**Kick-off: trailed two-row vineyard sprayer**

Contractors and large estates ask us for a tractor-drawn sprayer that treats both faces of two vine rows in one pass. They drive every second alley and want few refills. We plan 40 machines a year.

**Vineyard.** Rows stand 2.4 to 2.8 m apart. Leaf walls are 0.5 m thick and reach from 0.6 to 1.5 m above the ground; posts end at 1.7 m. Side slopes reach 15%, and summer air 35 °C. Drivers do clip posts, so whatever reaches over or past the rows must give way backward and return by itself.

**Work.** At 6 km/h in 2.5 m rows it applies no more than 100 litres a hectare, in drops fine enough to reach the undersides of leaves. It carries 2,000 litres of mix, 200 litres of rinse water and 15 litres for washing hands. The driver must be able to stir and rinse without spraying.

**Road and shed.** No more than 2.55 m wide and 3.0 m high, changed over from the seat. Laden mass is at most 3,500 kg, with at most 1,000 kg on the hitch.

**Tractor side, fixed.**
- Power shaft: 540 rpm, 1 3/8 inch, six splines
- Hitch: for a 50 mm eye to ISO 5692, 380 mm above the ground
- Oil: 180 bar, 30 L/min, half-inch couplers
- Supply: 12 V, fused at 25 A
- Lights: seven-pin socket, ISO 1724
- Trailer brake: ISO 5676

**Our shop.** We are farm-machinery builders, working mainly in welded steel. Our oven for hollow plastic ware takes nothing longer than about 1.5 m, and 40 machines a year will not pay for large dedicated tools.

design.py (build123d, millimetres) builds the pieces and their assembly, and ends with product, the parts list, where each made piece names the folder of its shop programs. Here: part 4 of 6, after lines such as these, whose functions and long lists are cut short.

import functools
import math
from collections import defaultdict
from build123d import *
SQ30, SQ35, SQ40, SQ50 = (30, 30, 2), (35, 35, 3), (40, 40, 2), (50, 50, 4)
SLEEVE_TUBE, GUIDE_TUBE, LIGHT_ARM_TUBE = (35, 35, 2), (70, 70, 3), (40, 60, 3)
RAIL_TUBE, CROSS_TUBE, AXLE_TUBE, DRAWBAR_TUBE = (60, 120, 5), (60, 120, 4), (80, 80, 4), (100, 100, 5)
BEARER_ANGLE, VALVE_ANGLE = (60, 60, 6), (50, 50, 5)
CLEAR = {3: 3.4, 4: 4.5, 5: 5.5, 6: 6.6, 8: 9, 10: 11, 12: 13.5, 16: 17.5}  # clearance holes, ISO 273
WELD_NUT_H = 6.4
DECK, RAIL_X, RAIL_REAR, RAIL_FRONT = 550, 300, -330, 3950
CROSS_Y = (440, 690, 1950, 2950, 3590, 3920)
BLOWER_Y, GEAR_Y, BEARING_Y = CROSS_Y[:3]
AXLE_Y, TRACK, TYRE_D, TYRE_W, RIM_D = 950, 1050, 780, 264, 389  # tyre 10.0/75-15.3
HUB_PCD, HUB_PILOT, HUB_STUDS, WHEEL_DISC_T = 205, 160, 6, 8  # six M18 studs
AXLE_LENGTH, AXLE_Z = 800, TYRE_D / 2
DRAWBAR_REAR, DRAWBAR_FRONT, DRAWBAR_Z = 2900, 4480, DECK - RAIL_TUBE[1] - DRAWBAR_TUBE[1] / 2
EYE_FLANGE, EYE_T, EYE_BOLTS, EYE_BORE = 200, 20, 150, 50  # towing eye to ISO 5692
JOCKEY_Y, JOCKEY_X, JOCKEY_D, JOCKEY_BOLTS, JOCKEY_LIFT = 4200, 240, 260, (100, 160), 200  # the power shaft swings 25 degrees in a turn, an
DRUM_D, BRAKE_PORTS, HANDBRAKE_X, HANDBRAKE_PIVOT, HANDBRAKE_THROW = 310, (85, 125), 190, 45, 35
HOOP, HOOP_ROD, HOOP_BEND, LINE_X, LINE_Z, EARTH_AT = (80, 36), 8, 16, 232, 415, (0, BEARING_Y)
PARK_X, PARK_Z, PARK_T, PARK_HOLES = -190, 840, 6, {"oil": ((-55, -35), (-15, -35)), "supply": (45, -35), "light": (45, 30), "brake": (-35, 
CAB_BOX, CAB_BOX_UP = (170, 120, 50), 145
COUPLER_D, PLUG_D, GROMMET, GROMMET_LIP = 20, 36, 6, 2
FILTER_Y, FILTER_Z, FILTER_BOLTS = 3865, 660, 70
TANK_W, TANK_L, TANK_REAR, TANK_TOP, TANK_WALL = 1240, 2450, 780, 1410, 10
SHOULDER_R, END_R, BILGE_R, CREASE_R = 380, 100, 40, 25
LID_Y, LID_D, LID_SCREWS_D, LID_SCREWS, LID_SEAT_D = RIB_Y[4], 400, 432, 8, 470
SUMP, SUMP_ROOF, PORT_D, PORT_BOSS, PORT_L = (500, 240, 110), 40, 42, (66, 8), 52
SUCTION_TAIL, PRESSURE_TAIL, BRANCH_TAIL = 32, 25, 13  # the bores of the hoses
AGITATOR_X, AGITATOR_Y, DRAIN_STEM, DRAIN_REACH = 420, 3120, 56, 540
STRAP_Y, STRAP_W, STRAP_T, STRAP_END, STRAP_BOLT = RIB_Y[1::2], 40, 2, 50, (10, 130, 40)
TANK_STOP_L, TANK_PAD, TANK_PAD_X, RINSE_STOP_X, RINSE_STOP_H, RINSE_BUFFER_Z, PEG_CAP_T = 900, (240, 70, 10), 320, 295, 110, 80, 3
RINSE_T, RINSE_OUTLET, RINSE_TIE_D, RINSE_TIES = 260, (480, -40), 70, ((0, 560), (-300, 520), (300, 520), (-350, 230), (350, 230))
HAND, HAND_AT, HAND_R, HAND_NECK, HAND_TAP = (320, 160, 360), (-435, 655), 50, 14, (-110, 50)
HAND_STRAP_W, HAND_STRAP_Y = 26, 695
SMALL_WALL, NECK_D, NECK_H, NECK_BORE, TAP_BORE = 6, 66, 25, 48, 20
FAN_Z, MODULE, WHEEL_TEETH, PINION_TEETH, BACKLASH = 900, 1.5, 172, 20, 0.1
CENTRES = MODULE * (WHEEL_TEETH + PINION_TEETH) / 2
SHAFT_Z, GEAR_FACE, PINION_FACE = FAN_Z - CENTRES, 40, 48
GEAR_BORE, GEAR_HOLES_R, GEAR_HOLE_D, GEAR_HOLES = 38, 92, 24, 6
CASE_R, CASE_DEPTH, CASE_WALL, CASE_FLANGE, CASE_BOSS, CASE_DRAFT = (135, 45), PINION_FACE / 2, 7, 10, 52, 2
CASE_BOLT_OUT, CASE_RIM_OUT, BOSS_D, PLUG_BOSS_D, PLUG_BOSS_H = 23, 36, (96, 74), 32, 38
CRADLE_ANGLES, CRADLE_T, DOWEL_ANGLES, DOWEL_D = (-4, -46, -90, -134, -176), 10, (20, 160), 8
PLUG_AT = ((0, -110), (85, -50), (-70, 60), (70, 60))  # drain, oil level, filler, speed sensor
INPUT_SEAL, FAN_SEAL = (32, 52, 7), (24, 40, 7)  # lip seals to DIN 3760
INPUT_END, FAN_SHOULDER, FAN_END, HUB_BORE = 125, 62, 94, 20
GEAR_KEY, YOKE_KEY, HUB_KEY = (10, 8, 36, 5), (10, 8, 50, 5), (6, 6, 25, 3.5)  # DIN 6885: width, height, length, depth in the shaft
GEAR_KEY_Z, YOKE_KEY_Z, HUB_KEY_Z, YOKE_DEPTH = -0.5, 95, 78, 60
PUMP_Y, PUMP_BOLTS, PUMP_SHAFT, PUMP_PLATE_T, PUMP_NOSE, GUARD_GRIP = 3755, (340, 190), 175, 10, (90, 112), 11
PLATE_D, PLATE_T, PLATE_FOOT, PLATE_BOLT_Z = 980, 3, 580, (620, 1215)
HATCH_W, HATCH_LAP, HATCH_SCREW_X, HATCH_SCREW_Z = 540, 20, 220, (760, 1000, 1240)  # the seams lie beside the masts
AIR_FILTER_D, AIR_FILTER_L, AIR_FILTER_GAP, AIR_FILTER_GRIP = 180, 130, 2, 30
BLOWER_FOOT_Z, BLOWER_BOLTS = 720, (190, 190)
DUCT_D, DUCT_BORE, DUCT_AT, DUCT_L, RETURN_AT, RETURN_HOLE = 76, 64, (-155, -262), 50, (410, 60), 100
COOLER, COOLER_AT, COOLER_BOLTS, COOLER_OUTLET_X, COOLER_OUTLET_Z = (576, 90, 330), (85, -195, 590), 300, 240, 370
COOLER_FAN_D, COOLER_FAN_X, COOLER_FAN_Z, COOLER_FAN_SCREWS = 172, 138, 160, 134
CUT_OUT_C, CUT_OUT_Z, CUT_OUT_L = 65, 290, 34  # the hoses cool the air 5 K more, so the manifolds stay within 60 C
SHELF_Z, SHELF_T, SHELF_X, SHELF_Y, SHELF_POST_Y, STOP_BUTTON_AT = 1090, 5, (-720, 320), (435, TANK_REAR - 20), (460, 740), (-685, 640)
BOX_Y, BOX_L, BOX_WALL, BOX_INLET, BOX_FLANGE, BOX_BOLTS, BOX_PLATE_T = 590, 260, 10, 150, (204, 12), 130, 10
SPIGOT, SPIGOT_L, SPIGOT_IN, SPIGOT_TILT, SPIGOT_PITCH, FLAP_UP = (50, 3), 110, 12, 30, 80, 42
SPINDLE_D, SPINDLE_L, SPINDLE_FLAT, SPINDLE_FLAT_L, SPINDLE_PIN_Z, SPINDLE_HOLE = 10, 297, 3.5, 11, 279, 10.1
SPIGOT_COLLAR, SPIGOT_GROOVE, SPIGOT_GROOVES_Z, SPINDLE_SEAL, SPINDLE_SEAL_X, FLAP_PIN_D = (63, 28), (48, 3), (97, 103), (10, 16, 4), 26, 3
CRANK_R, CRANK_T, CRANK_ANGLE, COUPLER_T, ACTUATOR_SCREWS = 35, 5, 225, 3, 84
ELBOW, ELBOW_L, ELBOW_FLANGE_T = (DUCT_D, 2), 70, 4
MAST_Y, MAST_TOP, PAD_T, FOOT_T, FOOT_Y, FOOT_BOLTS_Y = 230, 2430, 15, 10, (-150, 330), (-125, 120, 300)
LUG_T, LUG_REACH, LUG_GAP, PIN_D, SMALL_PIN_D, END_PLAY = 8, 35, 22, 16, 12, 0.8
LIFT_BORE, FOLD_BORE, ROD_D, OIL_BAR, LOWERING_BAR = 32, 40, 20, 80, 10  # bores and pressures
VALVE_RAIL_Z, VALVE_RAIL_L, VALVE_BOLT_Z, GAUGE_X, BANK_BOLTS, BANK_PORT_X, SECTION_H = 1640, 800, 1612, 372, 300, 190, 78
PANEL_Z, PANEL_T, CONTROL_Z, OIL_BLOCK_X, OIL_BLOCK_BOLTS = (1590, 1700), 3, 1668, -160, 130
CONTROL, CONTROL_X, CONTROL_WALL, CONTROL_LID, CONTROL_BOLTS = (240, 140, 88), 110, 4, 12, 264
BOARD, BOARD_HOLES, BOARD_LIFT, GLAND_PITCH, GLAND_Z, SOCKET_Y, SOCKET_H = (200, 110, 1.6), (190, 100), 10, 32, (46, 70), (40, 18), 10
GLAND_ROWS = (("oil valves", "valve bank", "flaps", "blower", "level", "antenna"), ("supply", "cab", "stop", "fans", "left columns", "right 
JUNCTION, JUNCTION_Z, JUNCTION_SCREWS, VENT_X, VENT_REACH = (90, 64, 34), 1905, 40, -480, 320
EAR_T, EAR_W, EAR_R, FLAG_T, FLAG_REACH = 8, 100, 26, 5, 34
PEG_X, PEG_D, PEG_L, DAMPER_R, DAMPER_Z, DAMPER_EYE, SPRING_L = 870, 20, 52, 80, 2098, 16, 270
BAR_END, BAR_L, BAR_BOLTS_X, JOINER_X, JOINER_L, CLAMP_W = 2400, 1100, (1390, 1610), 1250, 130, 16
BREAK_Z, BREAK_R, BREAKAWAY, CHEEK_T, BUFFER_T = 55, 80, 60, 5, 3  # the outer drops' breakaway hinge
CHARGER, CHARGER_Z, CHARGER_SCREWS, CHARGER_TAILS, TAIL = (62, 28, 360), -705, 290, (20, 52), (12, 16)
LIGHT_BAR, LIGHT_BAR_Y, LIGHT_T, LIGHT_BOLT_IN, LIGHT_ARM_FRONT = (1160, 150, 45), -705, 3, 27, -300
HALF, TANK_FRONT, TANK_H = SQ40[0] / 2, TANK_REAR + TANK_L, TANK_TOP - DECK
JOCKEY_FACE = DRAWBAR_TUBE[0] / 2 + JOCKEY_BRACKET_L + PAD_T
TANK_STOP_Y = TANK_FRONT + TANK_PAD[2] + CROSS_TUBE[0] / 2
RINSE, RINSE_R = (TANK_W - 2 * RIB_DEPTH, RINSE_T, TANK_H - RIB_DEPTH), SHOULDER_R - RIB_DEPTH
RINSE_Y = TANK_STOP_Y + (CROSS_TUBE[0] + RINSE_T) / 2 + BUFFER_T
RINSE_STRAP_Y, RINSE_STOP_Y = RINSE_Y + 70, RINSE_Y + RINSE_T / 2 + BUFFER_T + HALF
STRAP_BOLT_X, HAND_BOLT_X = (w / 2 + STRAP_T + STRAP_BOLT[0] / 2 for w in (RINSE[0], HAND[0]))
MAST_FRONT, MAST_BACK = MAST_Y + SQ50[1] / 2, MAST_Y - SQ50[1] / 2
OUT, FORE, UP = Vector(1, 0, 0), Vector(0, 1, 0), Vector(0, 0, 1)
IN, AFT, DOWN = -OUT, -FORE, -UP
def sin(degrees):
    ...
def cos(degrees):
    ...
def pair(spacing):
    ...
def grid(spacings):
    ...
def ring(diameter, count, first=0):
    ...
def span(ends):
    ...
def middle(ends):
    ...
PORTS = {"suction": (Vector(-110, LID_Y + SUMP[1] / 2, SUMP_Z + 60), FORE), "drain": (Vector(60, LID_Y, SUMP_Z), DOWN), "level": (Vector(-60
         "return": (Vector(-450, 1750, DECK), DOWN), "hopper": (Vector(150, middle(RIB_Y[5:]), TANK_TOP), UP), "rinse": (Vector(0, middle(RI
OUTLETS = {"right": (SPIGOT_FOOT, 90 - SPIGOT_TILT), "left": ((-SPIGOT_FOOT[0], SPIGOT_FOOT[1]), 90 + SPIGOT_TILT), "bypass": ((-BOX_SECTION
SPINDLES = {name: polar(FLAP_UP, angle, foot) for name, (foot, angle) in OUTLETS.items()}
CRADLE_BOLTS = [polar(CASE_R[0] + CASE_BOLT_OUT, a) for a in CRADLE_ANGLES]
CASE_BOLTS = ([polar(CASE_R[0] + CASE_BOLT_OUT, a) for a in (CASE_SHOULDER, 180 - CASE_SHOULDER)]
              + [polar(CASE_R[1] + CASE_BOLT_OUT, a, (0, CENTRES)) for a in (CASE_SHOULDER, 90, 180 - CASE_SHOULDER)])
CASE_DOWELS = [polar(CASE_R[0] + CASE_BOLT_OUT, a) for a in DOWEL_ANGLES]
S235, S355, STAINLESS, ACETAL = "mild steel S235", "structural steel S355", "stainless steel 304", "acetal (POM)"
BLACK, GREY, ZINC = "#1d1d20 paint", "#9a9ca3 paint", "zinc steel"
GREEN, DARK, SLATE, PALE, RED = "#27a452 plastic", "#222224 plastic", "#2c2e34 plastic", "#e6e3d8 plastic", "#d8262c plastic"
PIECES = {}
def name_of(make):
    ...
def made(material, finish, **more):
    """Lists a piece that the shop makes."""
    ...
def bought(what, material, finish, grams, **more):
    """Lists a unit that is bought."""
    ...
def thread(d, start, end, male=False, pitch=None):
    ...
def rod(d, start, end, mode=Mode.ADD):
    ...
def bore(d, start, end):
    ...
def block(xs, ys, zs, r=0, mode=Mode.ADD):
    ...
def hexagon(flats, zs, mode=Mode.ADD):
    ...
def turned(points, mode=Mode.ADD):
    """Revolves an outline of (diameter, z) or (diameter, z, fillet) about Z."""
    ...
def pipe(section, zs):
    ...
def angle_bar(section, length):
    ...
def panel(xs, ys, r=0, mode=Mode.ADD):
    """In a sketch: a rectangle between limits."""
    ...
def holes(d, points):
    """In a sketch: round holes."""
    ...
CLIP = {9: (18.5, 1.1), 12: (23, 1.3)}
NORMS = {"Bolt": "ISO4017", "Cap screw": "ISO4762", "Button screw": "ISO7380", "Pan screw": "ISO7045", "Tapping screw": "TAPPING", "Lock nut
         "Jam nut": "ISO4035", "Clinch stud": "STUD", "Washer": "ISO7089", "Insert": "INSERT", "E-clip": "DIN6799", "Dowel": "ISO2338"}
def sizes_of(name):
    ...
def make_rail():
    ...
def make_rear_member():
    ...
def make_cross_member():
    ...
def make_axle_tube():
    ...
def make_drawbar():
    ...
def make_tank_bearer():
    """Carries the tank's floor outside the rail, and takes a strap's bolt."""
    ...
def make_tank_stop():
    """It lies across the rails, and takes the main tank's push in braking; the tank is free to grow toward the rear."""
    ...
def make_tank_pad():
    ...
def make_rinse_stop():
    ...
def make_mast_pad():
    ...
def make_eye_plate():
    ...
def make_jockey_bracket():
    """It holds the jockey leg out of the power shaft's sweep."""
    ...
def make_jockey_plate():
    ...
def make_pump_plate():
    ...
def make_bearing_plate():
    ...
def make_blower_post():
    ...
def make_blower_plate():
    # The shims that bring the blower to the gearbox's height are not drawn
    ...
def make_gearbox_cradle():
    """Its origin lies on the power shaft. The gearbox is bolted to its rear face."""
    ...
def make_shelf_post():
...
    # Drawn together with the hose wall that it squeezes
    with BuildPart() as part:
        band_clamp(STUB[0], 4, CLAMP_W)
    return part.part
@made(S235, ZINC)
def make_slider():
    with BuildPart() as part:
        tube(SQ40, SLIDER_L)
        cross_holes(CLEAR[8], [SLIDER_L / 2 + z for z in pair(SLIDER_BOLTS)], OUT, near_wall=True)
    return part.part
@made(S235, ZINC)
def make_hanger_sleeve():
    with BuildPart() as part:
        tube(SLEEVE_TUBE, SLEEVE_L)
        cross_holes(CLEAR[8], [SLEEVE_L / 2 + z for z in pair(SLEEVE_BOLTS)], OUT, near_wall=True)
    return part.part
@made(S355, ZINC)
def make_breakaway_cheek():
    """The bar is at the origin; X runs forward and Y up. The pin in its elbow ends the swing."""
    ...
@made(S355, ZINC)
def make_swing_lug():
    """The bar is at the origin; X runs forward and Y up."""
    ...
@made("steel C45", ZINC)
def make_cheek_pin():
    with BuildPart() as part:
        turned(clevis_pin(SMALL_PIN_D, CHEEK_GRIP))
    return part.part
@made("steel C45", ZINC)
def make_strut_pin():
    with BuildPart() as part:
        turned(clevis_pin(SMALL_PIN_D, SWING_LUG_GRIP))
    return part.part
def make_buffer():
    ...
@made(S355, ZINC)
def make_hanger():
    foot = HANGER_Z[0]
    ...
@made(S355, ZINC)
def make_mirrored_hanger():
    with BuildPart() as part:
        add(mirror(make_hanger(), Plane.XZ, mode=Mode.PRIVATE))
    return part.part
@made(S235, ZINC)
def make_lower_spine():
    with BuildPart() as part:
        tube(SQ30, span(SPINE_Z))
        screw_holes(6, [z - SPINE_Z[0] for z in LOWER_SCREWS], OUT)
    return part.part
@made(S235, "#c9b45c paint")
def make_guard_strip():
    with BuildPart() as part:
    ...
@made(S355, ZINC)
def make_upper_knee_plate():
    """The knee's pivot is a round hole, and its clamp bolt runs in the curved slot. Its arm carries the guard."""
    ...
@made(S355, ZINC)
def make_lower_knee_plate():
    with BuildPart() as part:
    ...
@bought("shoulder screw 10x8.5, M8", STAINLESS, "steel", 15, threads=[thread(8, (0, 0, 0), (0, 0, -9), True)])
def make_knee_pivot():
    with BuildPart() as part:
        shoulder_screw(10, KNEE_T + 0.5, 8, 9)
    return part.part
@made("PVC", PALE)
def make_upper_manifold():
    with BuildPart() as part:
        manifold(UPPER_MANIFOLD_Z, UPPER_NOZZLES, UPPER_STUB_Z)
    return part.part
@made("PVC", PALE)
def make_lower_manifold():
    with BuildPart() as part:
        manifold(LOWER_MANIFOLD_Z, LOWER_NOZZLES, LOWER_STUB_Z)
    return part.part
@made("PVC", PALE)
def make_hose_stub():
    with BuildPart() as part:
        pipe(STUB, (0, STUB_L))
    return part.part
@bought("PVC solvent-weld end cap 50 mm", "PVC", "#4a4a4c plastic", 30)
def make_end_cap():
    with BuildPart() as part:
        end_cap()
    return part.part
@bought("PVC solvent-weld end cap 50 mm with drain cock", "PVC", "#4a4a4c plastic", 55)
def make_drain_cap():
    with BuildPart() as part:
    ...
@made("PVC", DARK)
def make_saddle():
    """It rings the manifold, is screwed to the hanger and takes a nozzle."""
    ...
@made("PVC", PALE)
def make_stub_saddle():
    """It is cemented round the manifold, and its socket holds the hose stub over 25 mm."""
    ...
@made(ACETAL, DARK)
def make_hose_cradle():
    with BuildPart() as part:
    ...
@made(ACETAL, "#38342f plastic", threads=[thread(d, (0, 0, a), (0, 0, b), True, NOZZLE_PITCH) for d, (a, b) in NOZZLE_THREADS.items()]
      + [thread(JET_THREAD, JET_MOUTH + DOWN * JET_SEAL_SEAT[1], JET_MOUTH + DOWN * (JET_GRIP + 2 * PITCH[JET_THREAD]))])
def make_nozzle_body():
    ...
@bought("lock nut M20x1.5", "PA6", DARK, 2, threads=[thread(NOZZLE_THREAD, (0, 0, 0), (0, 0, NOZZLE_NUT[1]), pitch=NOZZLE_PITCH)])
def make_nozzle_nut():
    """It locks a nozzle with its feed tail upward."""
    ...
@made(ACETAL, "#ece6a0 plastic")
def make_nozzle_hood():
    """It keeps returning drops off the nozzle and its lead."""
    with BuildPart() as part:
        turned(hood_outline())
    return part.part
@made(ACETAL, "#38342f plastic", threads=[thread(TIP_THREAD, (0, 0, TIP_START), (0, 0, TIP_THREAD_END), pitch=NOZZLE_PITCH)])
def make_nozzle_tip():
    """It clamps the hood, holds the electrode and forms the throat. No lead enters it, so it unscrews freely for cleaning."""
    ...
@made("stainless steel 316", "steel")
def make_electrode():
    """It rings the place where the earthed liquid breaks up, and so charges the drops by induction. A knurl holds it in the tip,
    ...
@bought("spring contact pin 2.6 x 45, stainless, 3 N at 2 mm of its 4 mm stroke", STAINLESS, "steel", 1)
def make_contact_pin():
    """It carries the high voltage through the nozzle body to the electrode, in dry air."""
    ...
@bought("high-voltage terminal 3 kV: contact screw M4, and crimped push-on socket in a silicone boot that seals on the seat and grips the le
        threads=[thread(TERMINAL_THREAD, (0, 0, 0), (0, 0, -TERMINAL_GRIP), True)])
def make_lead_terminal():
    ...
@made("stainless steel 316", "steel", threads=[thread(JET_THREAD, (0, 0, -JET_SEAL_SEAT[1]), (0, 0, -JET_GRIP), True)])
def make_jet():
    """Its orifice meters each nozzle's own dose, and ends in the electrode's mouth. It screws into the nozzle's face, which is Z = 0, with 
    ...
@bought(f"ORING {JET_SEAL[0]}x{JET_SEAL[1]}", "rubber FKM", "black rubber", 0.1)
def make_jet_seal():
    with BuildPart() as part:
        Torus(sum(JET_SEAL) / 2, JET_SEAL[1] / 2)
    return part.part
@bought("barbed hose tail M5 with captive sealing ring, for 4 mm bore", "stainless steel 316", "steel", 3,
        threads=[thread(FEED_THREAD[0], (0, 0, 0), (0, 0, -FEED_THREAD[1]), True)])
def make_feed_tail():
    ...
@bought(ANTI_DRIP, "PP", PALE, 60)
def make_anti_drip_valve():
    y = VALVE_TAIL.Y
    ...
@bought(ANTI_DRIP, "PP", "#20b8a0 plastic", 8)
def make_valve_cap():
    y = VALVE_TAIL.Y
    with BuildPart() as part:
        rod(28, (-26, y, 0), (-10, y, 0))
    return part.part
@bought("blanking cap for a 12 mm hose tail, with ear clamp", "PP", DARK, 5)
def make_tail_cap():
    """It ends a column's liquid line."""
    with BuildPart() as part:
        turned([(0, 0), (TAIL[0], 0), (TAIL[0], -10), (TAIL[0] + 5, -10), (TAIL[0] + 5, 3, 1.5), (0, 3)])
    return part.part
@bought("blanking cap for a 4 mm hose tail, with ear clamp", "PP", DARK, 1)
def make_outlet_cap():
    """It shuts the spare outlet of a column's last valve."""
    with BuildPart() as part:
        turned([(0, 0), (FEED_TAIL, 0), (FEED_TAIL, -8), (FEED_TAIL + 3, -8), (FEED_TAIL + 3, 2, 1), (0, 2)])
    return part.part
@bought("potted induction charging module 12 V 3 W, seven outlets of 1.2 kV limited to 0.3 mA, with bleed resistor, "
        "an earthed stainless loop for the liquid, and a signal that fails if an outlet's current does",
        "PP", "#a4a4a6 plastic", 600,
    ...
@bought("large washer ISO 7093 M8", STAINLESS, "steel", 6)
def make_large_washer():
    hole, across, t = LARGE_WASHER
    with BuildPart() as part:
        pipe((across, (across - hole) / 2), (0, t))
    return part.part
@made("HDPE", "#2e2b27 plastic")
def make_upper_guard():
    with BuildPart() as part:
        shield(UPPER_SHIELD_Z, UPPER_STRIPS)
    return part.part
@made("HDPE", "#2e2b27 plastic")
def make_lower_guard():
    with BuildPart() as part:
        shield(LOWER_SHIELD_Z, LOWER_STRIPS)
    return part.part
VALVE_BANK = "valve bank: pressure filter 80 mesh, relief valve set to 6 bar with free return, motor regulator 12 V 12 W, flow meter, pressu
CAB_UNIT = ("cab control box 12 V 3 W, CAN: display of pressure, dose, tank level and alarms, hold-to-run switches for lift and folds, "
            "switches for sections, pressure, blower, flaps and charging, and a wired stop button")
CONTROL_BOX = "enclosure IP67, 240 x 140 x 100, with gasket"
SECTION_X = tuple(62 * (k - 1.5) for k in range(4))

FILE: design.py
GLANDS = {name: (GLAND_PITCH * (k - (len(row) - 1) / 2), z) for row, z in zip(GLAND_ROWS, GLAND_Z) for k, name in enumerate(row)}
SOCKETS = {name: (GLANDS[name][0], y) for row, y in zip(GLAND_ROWS, SOCKET_Y) for name in row}
LID_SCREW_POINTS = grid((CONTROL[0] - 16, CONTROL[1] - 16))
SHELF_MID = VALVE_ANGLE[0] / 2 + 3


@made(S235, BLACK)
def make_valve_rail():
    """X runs to the rear from the masts, and Y down from its top."""
    mid, wall = VALVE_RAIL_L / 2, VALVE_ANGLE[2]
    with BuildPart() as part:
        angle_bar(VALVE_ANGLE, VALVE_RAIL_L)
        for side in (-1, 1):
            bore(CLEAR[10], (0, VALVE_RAIL_Z - VALVE_BOLT_Z, mid + side * RAIL_X), (wall, VALVE_RAIL_Z - VALVE_BOLT_Z, mid + side * RAIL_X))
            for d, x in ((CLEAR[8], BANK_BOLTS / 2), (CLEAR[12], GAUGE_X)):
                bore(d, (SHELF_MID, 0, mid + side * x), (SHELF_MID, wall, mid + side * x))
    return part.part


@bought(VALVE_BANK, "PA6-GF30", DARK, 4200,
        threads=[thread(8, (x, 0, 0), (x, 0, 14)) for x in pair(BANK_BOLTS)] + [thread(30, (x, 0, SECTION_H), (x, 0, SECTION_H - 12), pitch=1.5) for x in SECTION_X])
def make_valve_bank():
    with BuildPart() as part:
        block(pair(BANK_BOLTS + 40), pair(40), (0, 22), 5)
        rod(48, (-205, 0, 44), (205, 0, 44))
        for x in pair(2 * BANK_PORT_X):
            rod(PRESSURE_TAIL, (x, 0, 44), (x, -52, 44))
        for x in SECTION_X:
            block((x - 27, x + 27), pair(52), (20, SECTION_H), 5)
            rod(TAIL[0], (x, 0, 40), (x, -52, 40))
            bore(30, (x, 0, SECTION_H), (x, 0, SECTION_H - 12))
        rod(62, (165, 0, 30), (165, 0, 150))
        rod(54, (-165, 0, 30), (-165, 0, 140))
        for x in pair(BANK_BOLTS):
            bore(8, (x, 0, 0), (x, 0, 14))
    return part.part


@bought("solenoid head for a section valve, 12 V 6 W, shut without current, screw-in", "PA6-GF30", "#c8483c plastic", 280, threads=[thread(30, (0, 0, 0), (0, 0, -10), True, 1.5)])
def make_section_solenoid():
    with BuildPart() as part:
        turned([(0, -10), (30, -10), (30, 0), (52, 0), (52, 74, 6), (0, 74)])
    return part.part


@bought("pressure gauge 63 mm, glycerine filled, bottom entry M12x1.5", STAINLESS, "#d8d8d4 paint", 220, threads=[thread(12, (0, 0, 0), (0, 0, -14), True, 1.5)])
def make_gauge():
    with BuildPart() as part:
        rod(12, (0, 0, -14), (0, 0, 20))
        hexagon(17, (0, 10))
        rod(68, (-14, 0, 48), (16, 0, 48))
        bore(60, (14, 0, 48), (16, 0, 48))
    return part.part


GAUGE_UNION_L = 26


@bought("gauge union M12x1.5 with sealing ring, for a 6 mm line", "brass C360", "brass", 20, threads=[thread(12, (0, 0, 0), (0, 0, 11), pitch=1.5)])
def make_gauge_union():
    with BuildPart() as part:
        hexagon(17, (0, 15))
        rod(9, (0, 0, 0), (0, 0, GAUGE_UNION_L))
        bore(12, (0, 0, 0), (0, 0, 11))
    return part.part


@made(S235, BLACK)
def make_control_panel():
    """Y = 0 is the middle of the boxes. Its top stays a hand's thickness under the guide sleeves."""
    with BuildPart() as part:
        with BuildSketch():
            panel(pair(2 * RAIL_X + SQ50[0]), [z - CONTROL_Z for z in PANEL_Z], 10)
            holes(CLEAR[10], [(x, VALVE_BOLT_Z - CONTROL_Z) for x in pair(2 * RAIL_X)])
            holes(CLEAR[6], [(CONTROL_X + x, 0) for x in pair(CONTROL_BOLTS)] + [(OIL_BLOCK_X + x, 0) for x in pair(OIL_BLOCK_BOLTS)])
        extrude(amount=PANEL_T / 2, both=True)
    return part.part


@bought(f"hydraulic valve block, three 4/3 solenoid valves 12 V 18 W, inlet to 210 bar, reducing and relief valves set to {OIL_BAR} bar, "
        f"port relief of {LOWERING_BAR} bar in the lift's lowering line",
        "aluminium 6061-T6", "aluminium", 4200)
def make_oil_valve_block():
    with BuildPart() as part:
        block(pair(OIL_BLOCK_BOLTS + 22), pair(40), (0, 7), 5)
        block(pair(OIL_BLOCK_BOLTS - 22), pair(90), (0, 50))
        for x in (-36, 0, 36):
            block((x - 16, x + 16), pair(44), (50, 88))
            rod(30, (x, -68, 70), (x, 68, 70))
        for x in pair(OIL_BLOCK_BOLTS):
            bore(CLEAR[6], (x, 0, 0), (x, 0, 7))
    return part.part


@bought(CONTROL_BOX, "PC", "#b8babc plastic", 520,
        threads=[thread(3, (*at, BOARD_LIFT), (*at, 3)) for at in grid(BOARD_HOLES)] + [thread(4, (*at, CONTROL[2]), (*at, CONTROL[2] - 12)) for at in LID_SCREW_POINTS]
        + [thread(16, (x, CONTROL[1] / 2, z), (x, CONTROL[1] / 2 - CONTROL_WALL, z), pitch=1.5) for x, z in GLANDS.values()])
def make_control_box():
    """Z points away from the panel, and Y down."""
    w, h, deep = CONTROL
    with BuildPart() as part:
        block(pair(CONTROL_BOLTS + 20), pair(40), (0, 4), 5)
        block(pair(w), pair(h), (0, deep), 8)
        block(pair(w - 2 * CONTROL_WALL), pair(h - 2 * CONTROL_WALL), (3, deep), 4, Mode.SUBTRACT)
        for d, screw, top, points in ((8, 3, BOARD_LIFT, grid(BOARD_HOLES)), (12, 4, deep, LID_SCREW_POINTS)):
            for at in points:
                rod(d, (*at, 1), (*at, top))
                bore(screw, (*at, top), (*at, max(top - 12, 3)))
        for y, length in ((middle(SOCKET_Y), BOARD_HOLES[0]), (-18, 120)):
            block(pair(length), (y - 1.5, y + 1.5), (1, BOARD_LIFT))  # ribs behind the board
        for x, z in GLANDS.values():
            bore(16, (x, h / 2, z), (x, h / 2 - CONTROL_WALL, z))
        for x in pair(CONTROL_BOLTS):
            bore(CLEAR[6], (x, 0, 0), (x, 0, 4))
    return part.part


@bought(CONTROL_BOX, "PC", "#b8babc plastic", 190)
def make_control_lid():
    with BuildPart() as part:
        block(pair(CONTROL[0]), pair(CONTROL[1]), (0, CONTROL_LID), 8)
        block(pair(CONTROL[0] - 32), pair(CONTROL[1] - 8), (0, CONTROL_LID - 3), 4, Mode.SUBTRACT)
        for at in LID_SCREW_POINTS:
            bore(CLEAR[4], (*at, 0), (*at, CONTROL_LID))
    return part.part


@made("FR4", "green")
def make_controller_board():
    with BuildPart() as part:
        with BuildSketch():
            Rectangle(*BOARD[:2])
            holes(3.2, grid(BOARD_HOLES))
        extrude(amount=BOARD[2])
    return part.part


@bought("GLAND M16", "PA6", DARK, 8)
def make_cable_gland():
    with BuildPart() as part:
        turned([(10, -8), (16, -8), (16, 0), (15.2, 0.1), (15.2, 5.5), (21.2, 5.5), (21.2, 19), (15.2, 25), (10, 25)])
        hexagon(19, (0, 3.5))
        bore(10, (0, 0, -8), (0, 0, 25))
    return part.part


@bought("junction box IP66, 90 x 64 x 34, with terminals", "PC", "#e4e6ea plastic", 130)
def make_junction_box():
    with BuildPart() as part:
        block(pair(JUNCTION[0]), pair(JUNCTION[1]), (0, JUNCTION[2]), 5)
        for y in pair(JUNCTION_SCREWS):
            bore(CLEAR[6], (0, y, 0), (0, y, 5))
            bore(17, (0, y, 5), (0, y, JUNCTION[2]))
    return part.part


@bought("satellite receiver and mobile modem with antenna, 12 V 2 W, serial", "ASA", "#3a3c40 plastic", 300, threads=[thread(6, (0, 0, 0), (0, 0, 12))])
def make_antenna():
    with BuildPart() as part:
        turned([(6, 0), (130, 0), (130, 12), (110, 30, 14), (0, 32), (0, 12), (6, 12)])
    return part.part


CAB_STOP_AT, CAB_MAGNET, CAB_MAGNET_PITCH = (-55, 28), (30, 10), 100


@bought(CAB_UNIT, "ASA", "#3a3c40 plastic", 850)
def make_cab_box():
    """Z points away from its foot, and Y up."""
    w, h, deep = CAB_BOX
    with BuildPart() as part:
        block(pair(w), pair(h), (0, deep), 10)
        fillet(part.edges().group_by(Axis.Z)[-1], 4)
        block((-20, w / 2 - 12), (4, h / 2 - 12), (deep - 1.5, deep), 3, Mode.SUBTRACT)
        for x in range(-65, 66, 26):
            for y in (-16, -42):
                rod(12, (x, y, deep), (x, y, deep + 4))
                rod(5, (x, y, deep), (x, y, deep + 18))
        rod(18, (0, 0, deep / 2), (w / 2 + 16, 0, deep / 2))
        for x in pair(CAB_MAGNET_PITCH):
            bore(CAB_MAGNET[0] + 0.2, (x, 0, 0), (x, 0, CAB_MAGNET[1]))
    return part.part


@bought(f"MAGNET {CAB_MAGNET[0]}x{CAB_MAGNET[1]}", "neodymium magnet", "nickel", 53)
def make_cab_magnet():
    with BuildPart() as part:
        rod(CAB_MAGNET[0], (0, 0, 0), (0, 0, CAB_MAGNET[1]))
    return part.part


@bought(CAB_UNIT, "PA6", RED, 30)
def make_cab_stop():
    with BuildPart() as part:
        turned([(0, 0), (30, 0), (30, 10), (20, 10), (20, 18), (40, 18), (40, 30, 6), (0, 32)])
    return part.part


@bought("mushroom stop button 22 mm, latching, normally closed, 12 V 6 A, IP67", "PA6", RED, 70, threads=[thread(22, (0, 0, 0), (0, 0, -20), True, 1.5)])
def make_stop_button():
    with BuildPart() as part:
        turned([(0, -44), (20, -44), (20, -20), (22, -20), (22, 0), (30, 0), (30, 10), (20, 10), (20, 18), (40, 18), (40, 30, 6), (0, 32)])
    return part.part


@bought("lock ring M22x1.5", "PA6", DARK, 4, threads=[thread(22, (0, 0, 0), (0, 0, 8), pitch=1.5)])
def make_button_ring():
    with BuildPart() as part:
        pipe((30, 4), (0, 8))
    return part.part


def grommet(d, t):
    """It lines a hole in a plate that lies from Z = 0 to -t, and grips what is d across."""
    grip, seat, lip = 0.97 * d, d + GROMMET, d + GROMMET + 1.5 * GROMMET_LIP
    turned([(grip, GROMMET_LIP), (lip, GROMMET_LIP), (lip, 0), (seat, 0), (seat, -t), (lip, -t), (seat - 1, -t - GROMMET_LIP), (grip, -t - GROMMET_LIP)])


@bought("grommet 20 mm for 6 mm plate", "rubber EPDM", "black rubber", 4)
def make_coupler_grommet():
    with BuildPart() as part:
        grommet(COUPLER_D, PARK_T)
    return part.part


@bought("grommet 36 mm for 6 mm plate", "rubber EPDM", "black rubber", 7)
def make_plug_grommet():
    with BuildPart() as part:
        grommet(PLUG_D, PARK_T)
    return part.part


@bought("grommet for a 100 mm hole in 3 mm plate", "rubber EPDM", "black rubber", 14)
def make_duct_grommet():
    with BuildPart() as part:
        grommet(RETURN_HOLE - GROMMET, PLATE_T)
    return part.part


def parked_plug(d):
    turned([(0, -28), (d - 2, -28), (d, -26), (d, 0), (d + 8, 0), (d + 8, 40), (16, 62), (0, 62)])


@bought("seven-pin plug 12 V, ISO 1724", "PA6", DARK, 90)
def make_light_plug():
    with BuildPart() as part:
        parked_plug(PLUG_D)
    return part.part


@bought("three-pin supply plug 12 V 25 A, DIN 9680, with fuse", "PA6", DARK, 90)
def make_supply_plug():
    with BuildPart() as part:
        parked_plug(PLUG_D)
    return part.part


@bought("push-pull oil coupler 1/2 in, ISO 7241-A", "steel C45", ZINC, 110)
def make_oil_coupler():
    with BuildPart() as part:
        parked_plug(COUPLER_D)
    return part.part


@bought("trailer brake coupler, ISO 5676", "steel C45", ZINC, 180)
def make_brake_coupler():
    with BuildPart() as part:
        parked_plug(COUPLER_D)
    return part.part


# ---------------------------------------------------------------- putting it together
places, bodies, joins = defaultdict(list), defaultdict(list), []
joints, stops, loops, couples, drives, tools, columns = [], [], [], [], [], [], {}
SIDES = {"right": 1, "left": -1}
WITH = "in the same step as the piece before"

class Bench:
    """Where a group is built. Its points and ways are those of the right side; side = -1 mirrors them."""

    def __init__(self, body, origin=(0, 0, 0), side=1, steps=None):
        self.body, self.origin, self.side, self.steps = body, Vector(origin), side, [] if steps is None else steps

    def aside(self, body=None):
        return Bench(body or self.body, self.origin, self.side)

    def on(self, side=1, body=None, origin=(0, 0, 0)):
        """The same bench, for another side, body or origin."""
        return Bench(body or self.body, self.point(origin), self.side * side, self.steps)

    def way(self, v):
        v = Vector(v)
        return Vector(v.X * self.side, v.Y, v.Z)

    def point(self, p):
        return self.origin + self.way(p)

    def run(self, *points):
        """Corners of a cable's way, which are tied to this body."""
        return [(self.body, self.point(p)) for p in points]

    def step(self, copies, way, travel):
        if way is WITH:
            self.steps[-1]["put"] += copies
        elif way is None:
            self.steps.append({"put": copies})
        elif isinstance(way, list):
            self.steps.append({"put": copies, "path": [list(self.way(move)) for move in way]})
        else:
            self.steps.append({"put": copies, "from": list(self.way(way)), "travel": travel})

    def put(self, piece, plane, way, travel, joined):
        if isinstance(piece, str):
            kind, _, size = piece.rpartition(" ")
            PIECES.setdefault(piece, {"bought": f"{NORMS[kind]} {size}", **({} if kind == "Insert" else {"finish": ZINC})})
        name = piece if isinstance(piece, str) else name_of(piece)
        places[name].append(Location(plane))
        copy = f"{name}-{len(places[name])}"
        bodies[self.body].append(copy)
        self.step([copy], way, travel)
        self.join(copy, **joined)
        return copy

    def join(self, copy, **joined):
        for how, others in joined.items():
            joins.extend([copy, other, how] for other in ([others] if isinstance(others, str) else others))

    def along(self, piece, p, z, x=None, way=None, travel=100, **joined):
        """Places a piece by its Z and X axes."""
        x = x or (FORE if abs(Vector(z).X) > 0.9 else OUT)
        return self.put(piece, Plane(self.point(p), x_dir=self.way(x), z_dir=self.way(z)), way, travel, joined)

    def flat(self, piece, p, x=OUT, y=FORE, way=None, travel=100, **joined):
        """Places a plate by its X and Y axes, so that it turns over on the left side."""
        return self.put(piece, Plane(self.point(p), x_dir=self.way(x), z_dir=self.way(x).cross(self.way(y))), way, travel, joined)

    def fit(self, piece, points, way, x=None, travel=None, **joined):
        """Screws, nuts and the like, which come along their own Z axis."""
        travel = travel or (sizes_of(piece)[2] + 20 if isinstance(piece, str) else 50)
        return [self.along(piece, p, way, x, WITH if k else way, travel, **joined) for k, p in enumerate(points)]

    def bolt(self, bolt, points, way, grip, nut_travel=None, travel=None):
        self.fit(bolt, points, way, travel=travel)
        self.fit(f"Lock nut M{sizes_of(bolt)[1]:g}", [Vector(p) - way * grip for p in points], -way, travel=nut_travel)

    def set_bolts(self, tips, way, wall):
        """Their tips press on a bar, and jam nuts lock them against the weld nuts on a wall that stands so far off the bar."""
        self.fit("Jam nut M8", [Vector(p) + way * (wall + WELD_NUT_H) for p in tips], way)
        return self.fit("Bolt M8x16", [Vector(p) + way * 16 for p in tips], way)

    def clip(self, d, p, way, side):
        """An E-clip whose face toward the pin's head lies at p."""
        return self.along(f"E-clip {0.75 * d:g}", Vector(p) - way * (CLIP[0.75 * d][1] + 0.025), way, -side, side, 25)

    def pin(self, piece, d, p, way, grip, clip_side):
        """A headed pin through a fork whose middle is p, and its clip."""
        pin = self.along(piece, Vector(p) + way * grip / 2, way, way=way, travel=grip + 12)
        self.clip(d, Vector(p) - way * (grip / 2 + END_PLAY), way, clip_side)
        return pin

    def take(self, group, name, way=None, travel=100):
        self.steps.append({"group": name, "steps": group.steps})
        self.step([f"@{name}"], way, travel)

    def joint(self, name, kind, on, p, axis, ends=None, **more):
        """A joint that moves the body of its own name. A hinge keeps its sense when it is mirrored."""
        axis = self.way(axis) * (self.side if kind == "hinge" else 1)
        joints.append({"name": name, "type": kind, "on": on, "moves": name, "at": list(self.point(p)), "axis": list(axis), **({"range": list(ends)} if ends else {}), **more})
        return joints[-1]

    def ram(self, name, tube_piece, rod_piece, on, works, foot, tip, pin_way, way, travel=100):
        """A cylinder or gas spring, hinged on one body and pinned to another."""
        heading = (Vector(tip) - Vector(foot)).normalized()
        unit = [self.on(body=f"{name} tube").along(tube_piece, foot, heading, pin_way, way, travel), self.on(body=f"{name} rod").along(rod_piece, foot, heading, pin_way, WITH)]
        self.joint(f"{name} tube", "hinge", on, foot, pin_way)
        self.joint(f"{name} rod", "slide", f"{name} tube", foot, heading)
        loops.append({"between": [f"{name} rod", works], "at": list(self.point(tip)), "axis": list(self.way(pin_way))})
        return unit


def stop(joint, at, *between):
    stops.append({"joint": joint, "at": at, "between": list(between)})


def build_chassis(main):
    b, rail_z, outer = main.aside(), DECK - RAIL_TUBE[1] / 2, RAIL_X + RAIL_TUBE[0] / 2
    rails = {1: b.along(make_rail, (RAIL_X, RAIL_REAR, rail_z), FORE)}
    cross = [b.along(make_cross_member, (RAIL_TUBE[0] / 2 - RAIL_X, y, rail_z), OUT, way=IN, weld=rails[1]) for y in CROSS_Y]
    rails[-1] = b.along(make_rail, (-RAIL_X, RAIL_REAR, rail_z), FORE, way=IN, weld=cross)
    rear = b.along(make_rear_member, (-outer, RAIL_REAR - CROSS_TUBE[0] / 2, rail_z), OUT, way=AFT, weld=rails.values())
    axle = b.along(make_axle_tube, (-AXLE_LENGTH / 2, AXLE_Y, AXLE_Z), OUT, way=DOWN, weld=rails.values())
    drawbar = b.along(make_drawbar, (0, DRAWBAR_REAR, DRAWBAR_Z), FORE, way=DOWN, weld=cross[3:])
    b.flat(make_eye_plate, (0, DRAWBAR_FRONT + EYE_T / 2, DRAWBAR_Z), OUT, UP, FORE, weld=drawbar)
    bracket = b.along(make_jockey_bracket, (DRAWBAR_TUBE[0] / 2, JOCKEY_Y, DRAWBAR_Z), OUT, way=OUT, weld=drawbar)
    b.flat(make_jockey_plate, (JOCKEY_FACE - PAD_T / 2, JOCKEY_Y, DRAWBAR_Z), FORE, UP, OUT, weld=bracket)
    b.flat(make_pump_plate, (0, PUMP_Y, DECK + PUMP_PLATE_T / 2), way=UP, weld=cross[4:])
    b.flat(make_bearing_plate, (0, BEARING_Y, DECK + PUMP_PLATE_T / 2), way=UP, weld=cross[2])
    post = b.along(make_blower_post, (0, BLOWER_Y, DECK), UP, FORE, UP, weld=cross[0])
    b.flat(make_blower_plate, (0, BLOWER_Y, BLOWER_FOOT_Z - PUMP_PLATE_T / 2), way=UP, weld=post)
    b.flat(make_gearbox_cradle, (0, GEAR_Y + CASE_FLANGE + CRADLE_T / 2, SHAFT_Z), OUT, UP, UP, weld=cross[1])
    b.flat(make_park_plate, (PARK_X, RAIL_FRONT + PARK_T / 2, PARK_Z), OUT, UP, FORE, weld=cross[-1])
    b.flat(make_filter_plate, (HANDBRAKE_X, RAIL_FRONT + EAR_T / 2, FILTER_Z), OUT, UP, FORE, weld=cross[-1])
    tank_stop = b.along(make_tank_stop, (-TANK_STOP_L / 2, TANK_STOP_Y, DECK + CROSS_TUBE[1] / 2), OUT, way=UP, weld=rails.values())
    b.along(make_cooler_stand, (-outer, COOLER_AT[1], DECK + HALF), OUT, UP, UP, weld=rails.values())
    posts, rinse_stops = [], []
    for side, rail in rails.items():
        s = b.on(side)
        for y in (*STRAP_Y, RINSE_STRAP_Y):
            s.along(make_tank_bearer, (outer, y - BEARER_ANGLE[0] / 2, DECK), OUT, DOWN if side > 0 else FORE, OUT, weld=rail)
        s.flat(make_mast_pad, (RAIL_X, 0, DECK + PAD_T / 2), way=UP, weld=rail)
        s.along(make_light_arm, (RAIL_X, LIGHT_BAR_Y + 3 * LIGHT_T, DECK + LIGHT_ARM_TUBE[1] / 2), FORE, OUT * side, UP, weld=[rail, rear])
        s.flat(make_filter_plate, (outer + EAR_T / 2, FILTER_Y, FILTER_Z), FORE, UP, OUT, weld=rail)
        rinse_stops.append(s.along(make_rinse_stop, (RINSE_STOP_X, RINSE_STOP_Y, DECK), UP, way=UP, weld=rail))
        posts += [s.along(make_shelf_post, (RAIL_X, y, DECK), UP, way=UP, weld=rail) for y in SHELF_POST_Y]
        for y, member in zip(CROSS_Y, cross):
            s.along(make_line_hoop, (LINE_X - 10, y, DECK - CROSS_TUBE[1]), DOWN, way=DOWN, weld=member)
    earth = (*EARTH_AT, DECK - CROSS_TUBE[1])
    b.fit(make_weld_stud, [earth], DOWN, weld=cross[2])
    shelf = b.flat(make_shelf, (0, 0, SHELF_Z + SHELF_T / 2), way=UP, weld=posts)
    peg_feet = [Vector(HAND_AT[0], HAND_AT[1] + y, SHELF_Z + SHELF_T) for y in pair(HAND[1] + PEG_D + 2 * PEG_CAP_T)]
    pegs = b.fit(make_stop_peg, peg_feet, UP, weld=shelf)
    for name, side in SIDES.items():
        b.on(side).along(make_stub_axle, (AXLE_LENGTH / 2, AXLE_Y, AXLE_Z), OUT, way=OUT, travel=150, weld=axle)
        b.on(side, f"{name} wheel").along(make_wheel_hub, (AXLE_LENGTH / 2, AXLE_Y, AXLE_Z), OUT, way=WITH)
    main.take(b, "chassis frame")
    main.fit("Lock nut M6", [earth], DOWN)
    for side, rinse_stop in zip(rails, rinse_stops):
        s = main.on(side)
        s.flat(make_tank_pad, (TANK_PAD_X, TANK_FRONT + TANK_PAD[2] / 2, DECK + BILGE_R + TANK_PAD[1] / 2), OUT, UP, AFT, glue=tank_stop)
        s.fit(make_tube_plug, [(RINSE_STOP_X, RINSE_STOP_Y, DECK + RINSE_STOP_H)], UP, press=rinse_stop)
        for way, seat in ((FORE, tank_stop), (AFT, rinse_stop)):
            s.flat(make_buffer, Vector(RINSE_STOP_X, RINSE_Y, DECK + RINSE_BUFFER_Z) - way * (RINSE_T + BUFFER_T) / 2, OUT, UP, way, glue=seat)
    for foot, peg in zip(peg_feet, pegs):
        main.fit(make_peg_cap, [foot + UP * PEG_L], UP, press=peg)

    for name, side in SIDES.items():
        s = main.on(side, f"{name} wheel")
        s.along(make_rim, (TRACK / 2, AXLE_Y, AXLE_Z), OUT, way=OUT, travel=250)
        s.along(make_tyre, (TRACK / 2, AXLE_Y, AXLE_Z), OUT, way=WITH)
        s.fit(make_wheel_nut, [(TRACK / 2 + WHEEL_DISC_T, AXLE_Y + y, AXLE_Z + z) for y, z in ring(HUB_PCD, HUB_STUDS)], OUT)
        main.joint(f"{name} wheel", "hinge", "chassis", (side * TRACK / 2, AXLE_Y, AXLE_Z), OUT)
    face = DRAWBAR_FRONT + EYE_T
    main.along(make_towing_eye, (0, face, DRAWBAR_Z), FORE, way=FORE)
    main.fit("Bolt M16x35", [(x, face + 16, DRAWBAR_Z + z) for x, z in grid((EYE_BOLTS, EYE_BOLTS))], FORE)
    axle_at = (JOCKEY_X, JOCKEY_Y, JOCKEY_D / 2)
    jockey = [main.along(make_jockey_leg, axle_at, UP, way=OUT), main.on(body="jockey").along(make_jockey_fork, axle_at, UP, way=WITH)]
    main.on(body="jockey wheel").along(make_jockey_wheel, axle_at, OUT, way=WITH)
    main.fit("Bolt M12x25", [(JOCKEY_FACE + 8, JOCKEY_Y + y, DRAWBAR_Z + z) for y, z in grid(JOCKEY_BOLTS)], OUT, travel=24)
    main.joint("jockey", "slide", "chassis", Vector(axle_at) + UP * JOCKEY_COLLAR[0], UP, (0, JOCKEY_LIFT), holds_by=jockey)
    main.joint("jockey wheel", "hinge", "jockey", axle_at, OUT)
    base = Vector(HANDBRAKE_X, RAIL_FRONT + EAR_T, FILTER_Z)
    pivot = base + UP * HANDBRAKE_PIVOT
    brake = [main.along(make_handbrake, base, FORE, IN, FORE), main.on(body="handbrake").along(make_handbrake_lever, pivot, FORE, IN, WITH)]
    main.fit("Bolt M8x16", [base + (x, 8, 0) for x in pair(FILTER_BOLTS)], FORE)
    main.joint("handbrake", "hinge", "chassis", pivot + FORE * 15, FORE, (0, HANDBRAKE_THROW), holds_by=brake)
    for joint, unit, end in (("jockey", jockey, JOCKEY_LIFT), ("handbrake", brake, HANDBRAKE_THROW)):
        for at in (0, end):
            stop(joint, at, *unit)


FAN_KEY_WAY = Vector(sin(180 / PINION_TEETH), 0, cos(180 / PINION_TEETH))


def build_gearbox(main, yoke, guard):
    """It goes in, and comes out, from the right, with tank and masts in place."""
    box = Bench("chassis", (0, GEAR_Y, SHAFT_Z))
    low, high = Vector(0, 0, 0), UP * CENTRES

    def bearings(b, journal, at, inner_ring, outer_ring):
        for way in (AFT, FORE):
            b.along(inner_ring, at + way * CASE_DEPTH, way, way=way, press=journal)
            b.on(body="chassis").along(outer_ring, at + way * CASE_DEPTH, way, way=WITH)

    train = box.on(body="power shaft")
    shaft_in = train.along(make_input_shaft, low, FORE, UP)
    train.along(make_gear_key, (0, GEAR_KEY_Z, GEAR_BORE / 2 - GEAR_KEY[3]), UP, FORE, UP, 20)
    wheel = train.along(make_gear_wheel, low, FORE, UP, AFT, 70, press=shaft_in)
    train.along(make_gear_spacer, AFT * CASE_DEPTH, FORE, way=AFT, travel=40)
    bearings(train, shaft_in, low, make_input_inner_ring, make_input_outer_ring)
    fast = box.aside("fan")
    pinion = fast.along(make_pinion_shaft, high, AFT, FAN_KEY_WAY)
    bearings(fast, pinion, high, make_fan_inner_ring, make_fan_outer_ring)
    box.take(fast, "pinion", UP, 60)
    rear = box.along(make_gearbox_half, low, AFT, UP.cross(AFT), AFT, 110)
    for k, (x, z) in enumerate(CASE_DOWELS):
        box.along(f"Dowel {DOWEL_D}x{2 * CASE_FLANGE}", (x, -CASE_FLANGE, z), FORE, way=WITH if k else FORE, travel=30, press=rear)
    front = box.along(make_gearbox_half, low, FORE, UP.cross(FORE), FORE, 140)
    box.bolt("Bolt M8x30", [(x, -CASE_FLANGE, z) for x, z in CASE_BOLTS], AFT, 2 * CASE_FLANGE)
    seat = CASE_BOSS - INPUT_SEAL[2]
    for piece, at, way, case in ((make_input_seal, low, FORE, front), (make_fan_end_cap, high, FORE, front), (make_input_end_cap, low, AFT, rear), (make_fan_seal, high, AFT, rear)):
        box.along(piece, at + way * seat, way, way=way, press=case)
    box.fit(make_oil_plug, [(-x, PLUG_BOSS_H, z) for x, z in PLUG_AT], FORE)
    for piece, (x, z) in zip((make_oil_plug, make_oil_plug, make_breather, make_speed_sensor), PLUG_AT):
        box.fit(piece, [(x, -PLUG_BOSS_H, z)], AFT)
    box.on(body="power shaft").along(make_yoke_key, (0, YOKE_KEY_Z, INPUT_SEAL[0] / 2 - YOKE_KEY[3]), UP, FORE, UP, 20)
    box.on(body="fan").along(make_hub_key, high + AFT * HUB_KEY_Z + FAN_KEY_WAY * (HUB_BORE / 2 - HUB_KEY[3]), FAN_KEY_WAY, FORE, FAN_KEY_WAY, 20)
    main.take(box, "gearbox", [AFT * 86, UP * 30, AFT * 14, OUT * 1100])
    main.join(yoke, clamp=shaft_in)
    main.join(guard, clamp=front)
    main.fit("Bolt M8x30", [(x, GEAR_Y - CASE_FLANGE, SHAFT_Z + z) for x, z in CRADLE_BOLTS], AFT)
    main.joint("power shaft", "hinge", "chassis", (0, GEAR_Y, SHAFT_Z), FORE)
    main.joint("fan", "hinge", "chassis", (0, GEAR_Y, FAN_Z), FORE)
    couples.append({"follows": "fan", "drive": "power shaft", "ratio": -WHEEL_TEETH / PINION_TEETH, "between": [pinion, wheel]})


def in_line(main, housing, shaft_piece, y, bolts, *guard):
    """A footed unit whose through shaft is pushed into the yoke behind it."""
    case = main.along(housing, (0, y, SHAFT_Z), FORE, way=[FORE * (PUMP_SHAFT - PUMP_NOSE[1] + GUARD_GRIP + 4), UP * 400], clamp=guard)
    through = main.on(body="power shaft").along(shaft_piece, (0, y, SHAFT_Z), FORE, UP, WITH)
    for dx, dy in grid(bolts):
        main.along("Bolt M10x20", (dx, y + dy, DECK + PUMP_PLATE_T + 8), UP, way=[UP * 30, OUT * 0.8 * dx])
    return case, through


def build_rear_cardan(main, case):
    yoke = main.on(body="power shaft").along(make_cardan_shaft, (0, CARDAN_REAR, SHAFT_Z), FORE, UP, [AFT * 80, UP * 200, FORE * 300, UP * 400])
    return yoke, main.along(make_cardan_guard, (0, CARDAN_REAR, SHAFT_Z), FORE, UP, WITH, clamp=case)


def build_pump(main, case, through):
    """The front cardan shaft is pushed through the tank's tunnel, over the sump."""
    line, start = main.on(body="power shaft"), (0, BEARING_Y + YOKE_OUT, SHAFT_Z)
    line.along(make_front_cardan_shaft, start, FORE, UP, FORE, TANK_FRONT - BEARING_Y, clamp=through)
    guard = main.along(make_front_cardan_guard, start, FORE, UP, WITH, clamp=case)
    pump, through = in_line(main, make_pump, make_pump_shaft, PUMP_Y, PUMP_BOLTS, guard)
    line.along(make_power_shaft, (0, PUMP_Y + YOKE_OUT, SHAFT_Z), FORE, UP, FORE, clamp=through)
    main.along(make_power_shaft_guard, (0, PUMP_Y + YOKE_OUT, SHAFT_Z), FORE, UP, WITH, clamp=pump)
    for side, piece in zip(SIDES.values(), (make_hopper, make_suction_filter)):
        way, face = OUT * side, Vector(side * (RAIL_X + RAIL_TUBE[0] / 2 + EAR_T), FILTER_Y, FILTER_Z)
        main.along(piece, face, way, FORE * side, way)
        main.fit("Bolt M8x16", [face + way * 8 + FORE * y for y in pair(FILTER_BOLTS)], way, travel=17)


def build_blower(main):
    """It goes in, and comes out, between the masts."""
    origin = Vector(0, BLOWER_Y, FAN_Z)
    blower = main.along(make_blower, origin, UP, way=[AFT * 345, UP * 400, AFT * 600])
    main.on(body="fan").along(make_blower_coupling, origin + FORE * HUB_FACE, AFT, FAN_KEY_WAY, WITH)
    main.fit("Bolt M10x20", [(x, BLOWER_Y + y, BLOWER_FOOT_Z + 12) for x, y in grid(BLOWER_BOLTS)], UP)
    b = main.on(origin=UP * FAN_Z)
    b.along(make_fan_plate, FORE * (MAST_FRONT - PLATE_T / 2), AFT, way=AFT)
    main.fit("Bolt M8x16", [(x, MAST_FRONT - PLATE_T, z) for x in pair(2 * HATCH_SCREW_X) for z in HATCH_SCREW_Z], AFT)
    b.along(make_air_filter, FORE * AIR_FILTER_Y, AFT, way=AFT, clamp=blower)
    b.fit(make_filter_nut, [FORE * (AIR_FILTER_Y - AIR_FILTER_L + 4)], AFT)
    return blower


def build_cooler(main, blower):
    hose = main.along(make_duct_hose, (DUCT_AT[0], DUCT_Y[0], FAN_Z + DUCT_AT[1]), FORE, way=AFT, travel=50, press=blower)
    for y, travel in ((DUCT_Y[1] - 14, span(DUCT_Y)), (DUCT_Y[0] + 14, 30)):
        main.along(make_duct_clamp, (DUCT_AT[0], y, FAN_Z + DUCT_AT[1]), FORE, UP, AFT, travel, clamp=hose)
    b, face = Bench("chassis", COOLER_AT), -COOLER[1] / 2
    cooler = b.along(make_cooler, (0, 0, 0), AFT, press=hose)
    b.fit(make_thermal_switch, [(COOLER_OUTLET_X, -face, CUT_OUT_Z)], FORE)
    b.along(make_return_clamp, (COOLER_OUTLET_X, COOLER[1] - CLAMP_W / 2, COOLER_OUTLET_Z), FORE, UP, FORE, 30, clamp=cooler)
    for name, side in SIDES.items():
        at, joint = (side * COOLER_FAN_X, face, COOLER_FAN_Z), f"{name} cooler fan"
        unit = [b.along(make_cooler_fan, at, AFT, way=AFT), b.on(body=joint).along(make_cooler_fan_rotor, at, AFT, way=WITH)]
        b.joint(joint, "hinge", "chassis", at, FORE)
        drives.append({"joint": joint, "by": unit, "rated": 0.1, "peak": 0.3, "speed": 18000})
    b.fit("Cap screw M5x12", [(x, face - 4, z) for x, z in COOLER_FAN_POINTS], AFT)
    main.take(b, "cooler", [AFT * 45, UP * 100])
    main.fit("Cap screw M8x12", [(COOLER_AT[0] + x, COOLER_AT[1], COOLER_AT[2] - SQ40[2]) for x in pair(COOLER_BOLTS)], DOWN, travel=60)


def build_compensator(main):
    b, end = Bench("chassis", (0, BOX_Y, SHELF_Z + SHELF_T)), BOX_L / 2 + BOX_PLATE_T
    mouths = {name: spigot_axis(name, 0, 1) - spigot_axis(name, 0) for name in OUTLETS}
    box = b.along(make_compensator, (0, 0, 0), AFT)
    collar = b.along(make_inlet_collar, (0, 0, 0), UP, way=DOWN, weld=box)
    spigots = {(name, y): b.along(make_spigot, spigot_axis(name, y), mouths[name], FORE, mouths[name], weld=box) for name, y in SPIGOTS}
    for (name, y), spigot in spigots.items():
        for way in (AFT, FORE):
            b.along(make_spindle_seal, spigot_axis(name, y, FLAP_UP) + way * SPINDLE_SEAL_X, way, way=[way * 8, mouths[name] * 90], press=spigot)
    plates = [b.flat(make_spindle_plate, way * (end - BOX_PLATE_T / 2), OUT, UP, way, weld=box) for way in (AFT, FORE)]
    b.fit("Insert M6x10", [(*at, 0) for at in grid((BOX_BOLTS, BOX_BOLTS))], DOWN, press=collar)
    drive_x, drive_z = SPINDLES["right"]
    b.fit("Insert M5x8", [(drive_x + x, -end, drive_z) for x in pair(ACTUATOR_SCREWS)], AFT, press=plates[0])
    throw = Vector(cos(CRANK_ANGLE), 0, sin(CRANK_ANGLE))
    flats = {name: FORE.cross(mouth) for name, mouth in mouths.items()}
    for name, (x, z) in SPINDLES.items():
        f, at = b.on(body=f"{name} flaps"), Vector(x, 0, z)
        flaps = [at + FORE * y for outlet, y in SPIGOTS if outlet == name]
        for k, p in enumerate(flaps):
            f.along(make_flap, p, FORE, OUT if name == "bypass" else flats[name], WITH if k else mouths[name])
        s = f.aside()
        spindle = s.along(make_flap_spindle, at + FORE * (CRANK_FACE - SPINDLE_L), FORE, flats[name])
        s.along(make_flap_crank, at + FORE * (CRANK_FACE - CRANK_T / 2), FORE, throw, FORE, 20, weld=spindle)
        f.take(s, f"{name} spindle", FORE, SPINDLE_L)
        f.along(make_spindle_pin, at + FORE * (CRANK_FACE - SPINDLE_L + SPINDLE_PIN_Z), flats[name], FORE, -flats[name], 20, press=spindle)
        f.fit(make_spindle_pin, flaps, mouths[name], FORE, SPIGOT_L, press=spindle)
        if name != "right":
            loops.append({"between": ["flap coupler", f"{name} flaps"], "at": list(b.point(at + FORE * (CRANK_FACE + 2) + throw * CRANK_R)), "axis": list(FORE)})
        b.joint(f"{name} flaps", "hinge", "chassis", at, AFT, (0, 90) if name == "right" else None)
    b.on(body="flap coupler").flat(make_flap_coupler, throw * CRANK_R + FORE * (CRANK_FACE + 0.5 + COUPLER_T / 2), OUT, UP, FORE)
    for name, (x, z) in SPINDLES.items():
        b.on(body=f"{name} flaps").fit(make_crank_pin, [Vector(x, CRANK_FACE, z) + throw * CRANK_R], FORE)
    b.joint("flap coupler", "hinge", "right flaps", Vector(drive_x, CRANK_FACE + 2, drive_z) + throw * CRANK_R, AFT)
    unit = [b.along(make_flap_actuator, (drive_x, -end, drive_z), AFT, way=AFT),
            b.on(body="right flaps").along(make_actuator_output, (drive_x, -end, drive_z), AFT, flats["right"], WITH)]
    drives.append({"joint": "right flaps", "by": unit, "rated": 10, "peak": 14, "speed": 12, "brake": True})
    b.fit("Cap screw M5x12", [(drive_x + x, -end - 6, drive_z) for x in pair(ACTUATOR_SCREWS)], AFT)
    for (name, y), spigot in spigots.items():
        if y:
            b.along(make_hose_clamp, spigot_axis(name, y, SPIGOT_L - CLAMP_W / 2), mouths[name], FORE.cross(mouths[name]), mouths[name], clamp=spigot)
        else:
            b.along(make_spigot_cap, spigot_axis(name, y, SPIGOT_L), mouths[name], FORE.cross(mouths[name]), mouths[name], clamp=spigot)
    main.take(b, "compensator", UP)


def build_inlet_elbow(main):
    b = Bench("chassis", (0, BOX_Y, SHELF_Z - ELBOW_FLANGE_T))
    flange = b.along(make_elbow_flange, UP * ELBOW_FLANGE_T / 2, UP)
    leg = b.along(make_elbow_leg, (0, 0, 0), DOWN, IN, DOWN, weld=flange)
    mouth = b.along(make_elbow_leg, (ELBOW_L, 0, -ELBOW_L), IN, DOWN, OUT, weld=leg)
    main.take(b, "inlet elbow", OUT, 800)
    main.fit("Cap screw M6x20", [b.point((*at, 0)) for at in grid((BOX_BOLTS, BOX_BOLTS))], DOWN)
    main.along(make_return_clamp, b.point((ELBOW_L - CLAMP_W / 2, 0, -ELBOW_L)), OUT, FORE, OUT, 30, clamp=mouth)


def strap_on(main, piece, at, bolt_x, under):
    """A strap with its two bolts, whose nuts bear so far under the tank's floor."""
    b = main.on(origin=at).aside()
    strap = b.flat(piece, (0, 0, 0), OUT, UP)
    for way in (IN, OUT):
        b.along(make_strap_bolt, way * bolt_x + UP * STRAP_END, UP, way, way, weld=strap)
    main.take(b, strap.lower().replace("-", " "), UP, 950)
    main.fit("Lock nut M10", [Vector(at) + (x, 0, -under) for x in pair(2 * bolt_x)], DOWN, travel=50)

def port_end(name, out=0):
    """A point on the axis of a tank fitting, so far past its tail."""
    at, way = PORTS[name]
    return at + way * (PORT_BOSS[1] + PORT_L + out)


def build_main_tank(main):
    b = main.aside()
    b.along(make_main_tank, UP * DECK, UP)
    for x in pair(2 * AGITATOR_X):
        b.along(make_agitator, (x, AGITATOR_Y, DECK + TANK_WALL), UP, IN, [UP * 420, Vector(-x, LID_Y - AGITATOR_Y + 55, 0), UP * 560])
        b.fit(make_port_nut, [(x, AGITATOR_Y, DECK)], DOWN, travel=100)
    fittings = {"suction": make_sump_outlet, "drain": make_drain_valve, "level": make_level_sensor, "hopper": make_hopper_inlet, "rinse": make_rinse_head}
    fitted = {name: b.fit(fittings.get(name, make_return_inlet), [port_end(name, -PORT_L)], way, travel=190) for name, (_, way) in PORTS.items()}
    lid = Vector(0, LID_Y, TANK_TOP)
    b.along(make_lid_ring, lid, UP, way=UP)
    b.fit("Tapping screw 3.9x19", [lid + (*at, 6) for at in ring(LID_SCREWS_D, LID_SCREWS, 22.5)], UP)
    b.along(make_basket_filter, lid, UP, way=UP, travel=300)
    b.along(make_tank_lid, lid, UP, way=UP)
    main.take(b, "main tank", UP, 900)
    main.along(make_drain_lever, port_end("drain", DRAIN_STEM - PORT_L), OUT, way=OUT, travel=DRAIN_REACH, press=fitted["drain"])
    for y in STRAP_Y:
        strap_on(main, make_tank_strap, (0, y, DECK), STRAP_BOLT_X, BEARER_ANGLE[2])


RINSE_OUTLETS = {name: Vector(side * RINSE_OUTLET[0], RINSE_Y + RINSE_OUTLET[1], DECK) for name, side in SIDES.items()}


def build_small_tanks(main):
    b, at = main.aside(), Vector(0, RINSE_Y, DECK)
    tank = b.along(make_rinse_tank, at, FORE, IN)
    b.along(make_tank_cap, at + UP * (RINSE[2] + NECK_H), UP, way=UP, press=tank)
    b.fit(make_rinse_outlet, RINSE_OUTLETS.values(), DOWN, weld=tank)
    main.take(b, "rinse tank", UP, 900)
    strap_on(main, make_tank_strap, (0, RINSE_STRAP_Y, DECK), STRAP_BOLT_X, BEARER_ANGLE[2])

    b, at = main.aside(), Vector(*HAND_AT, SHELF_Z + SHELF_T)
    tank = b.along(make_hand_wash_tank, at, AFT)
    b.along(make_tank_cap, at + (0, -HAND_NECK, HAND[2] + NECK_H), UP, way=UP, press=tank)
    b.along(make_tank_tap, at + (HAND_TAP[0], -HAND[1] / 2, HAND_TAP[1]), AFT, way=AFT, weld=tank)
    main.take(b, "hand-wash tank", UP, 500)
    strap_on(main, make_hand_wash_strap, (at.X, HAND_STRAP_Y, at.Z), HAND_BOLT_X, SHELF_T)


def oil_force(bore_d, rod_d=0):
    """Newtons on a piston at the valve block's pressure."""
    return OIL_BAR / 10 * math.pi * (bore_d**2 - rod_d**2) / 4
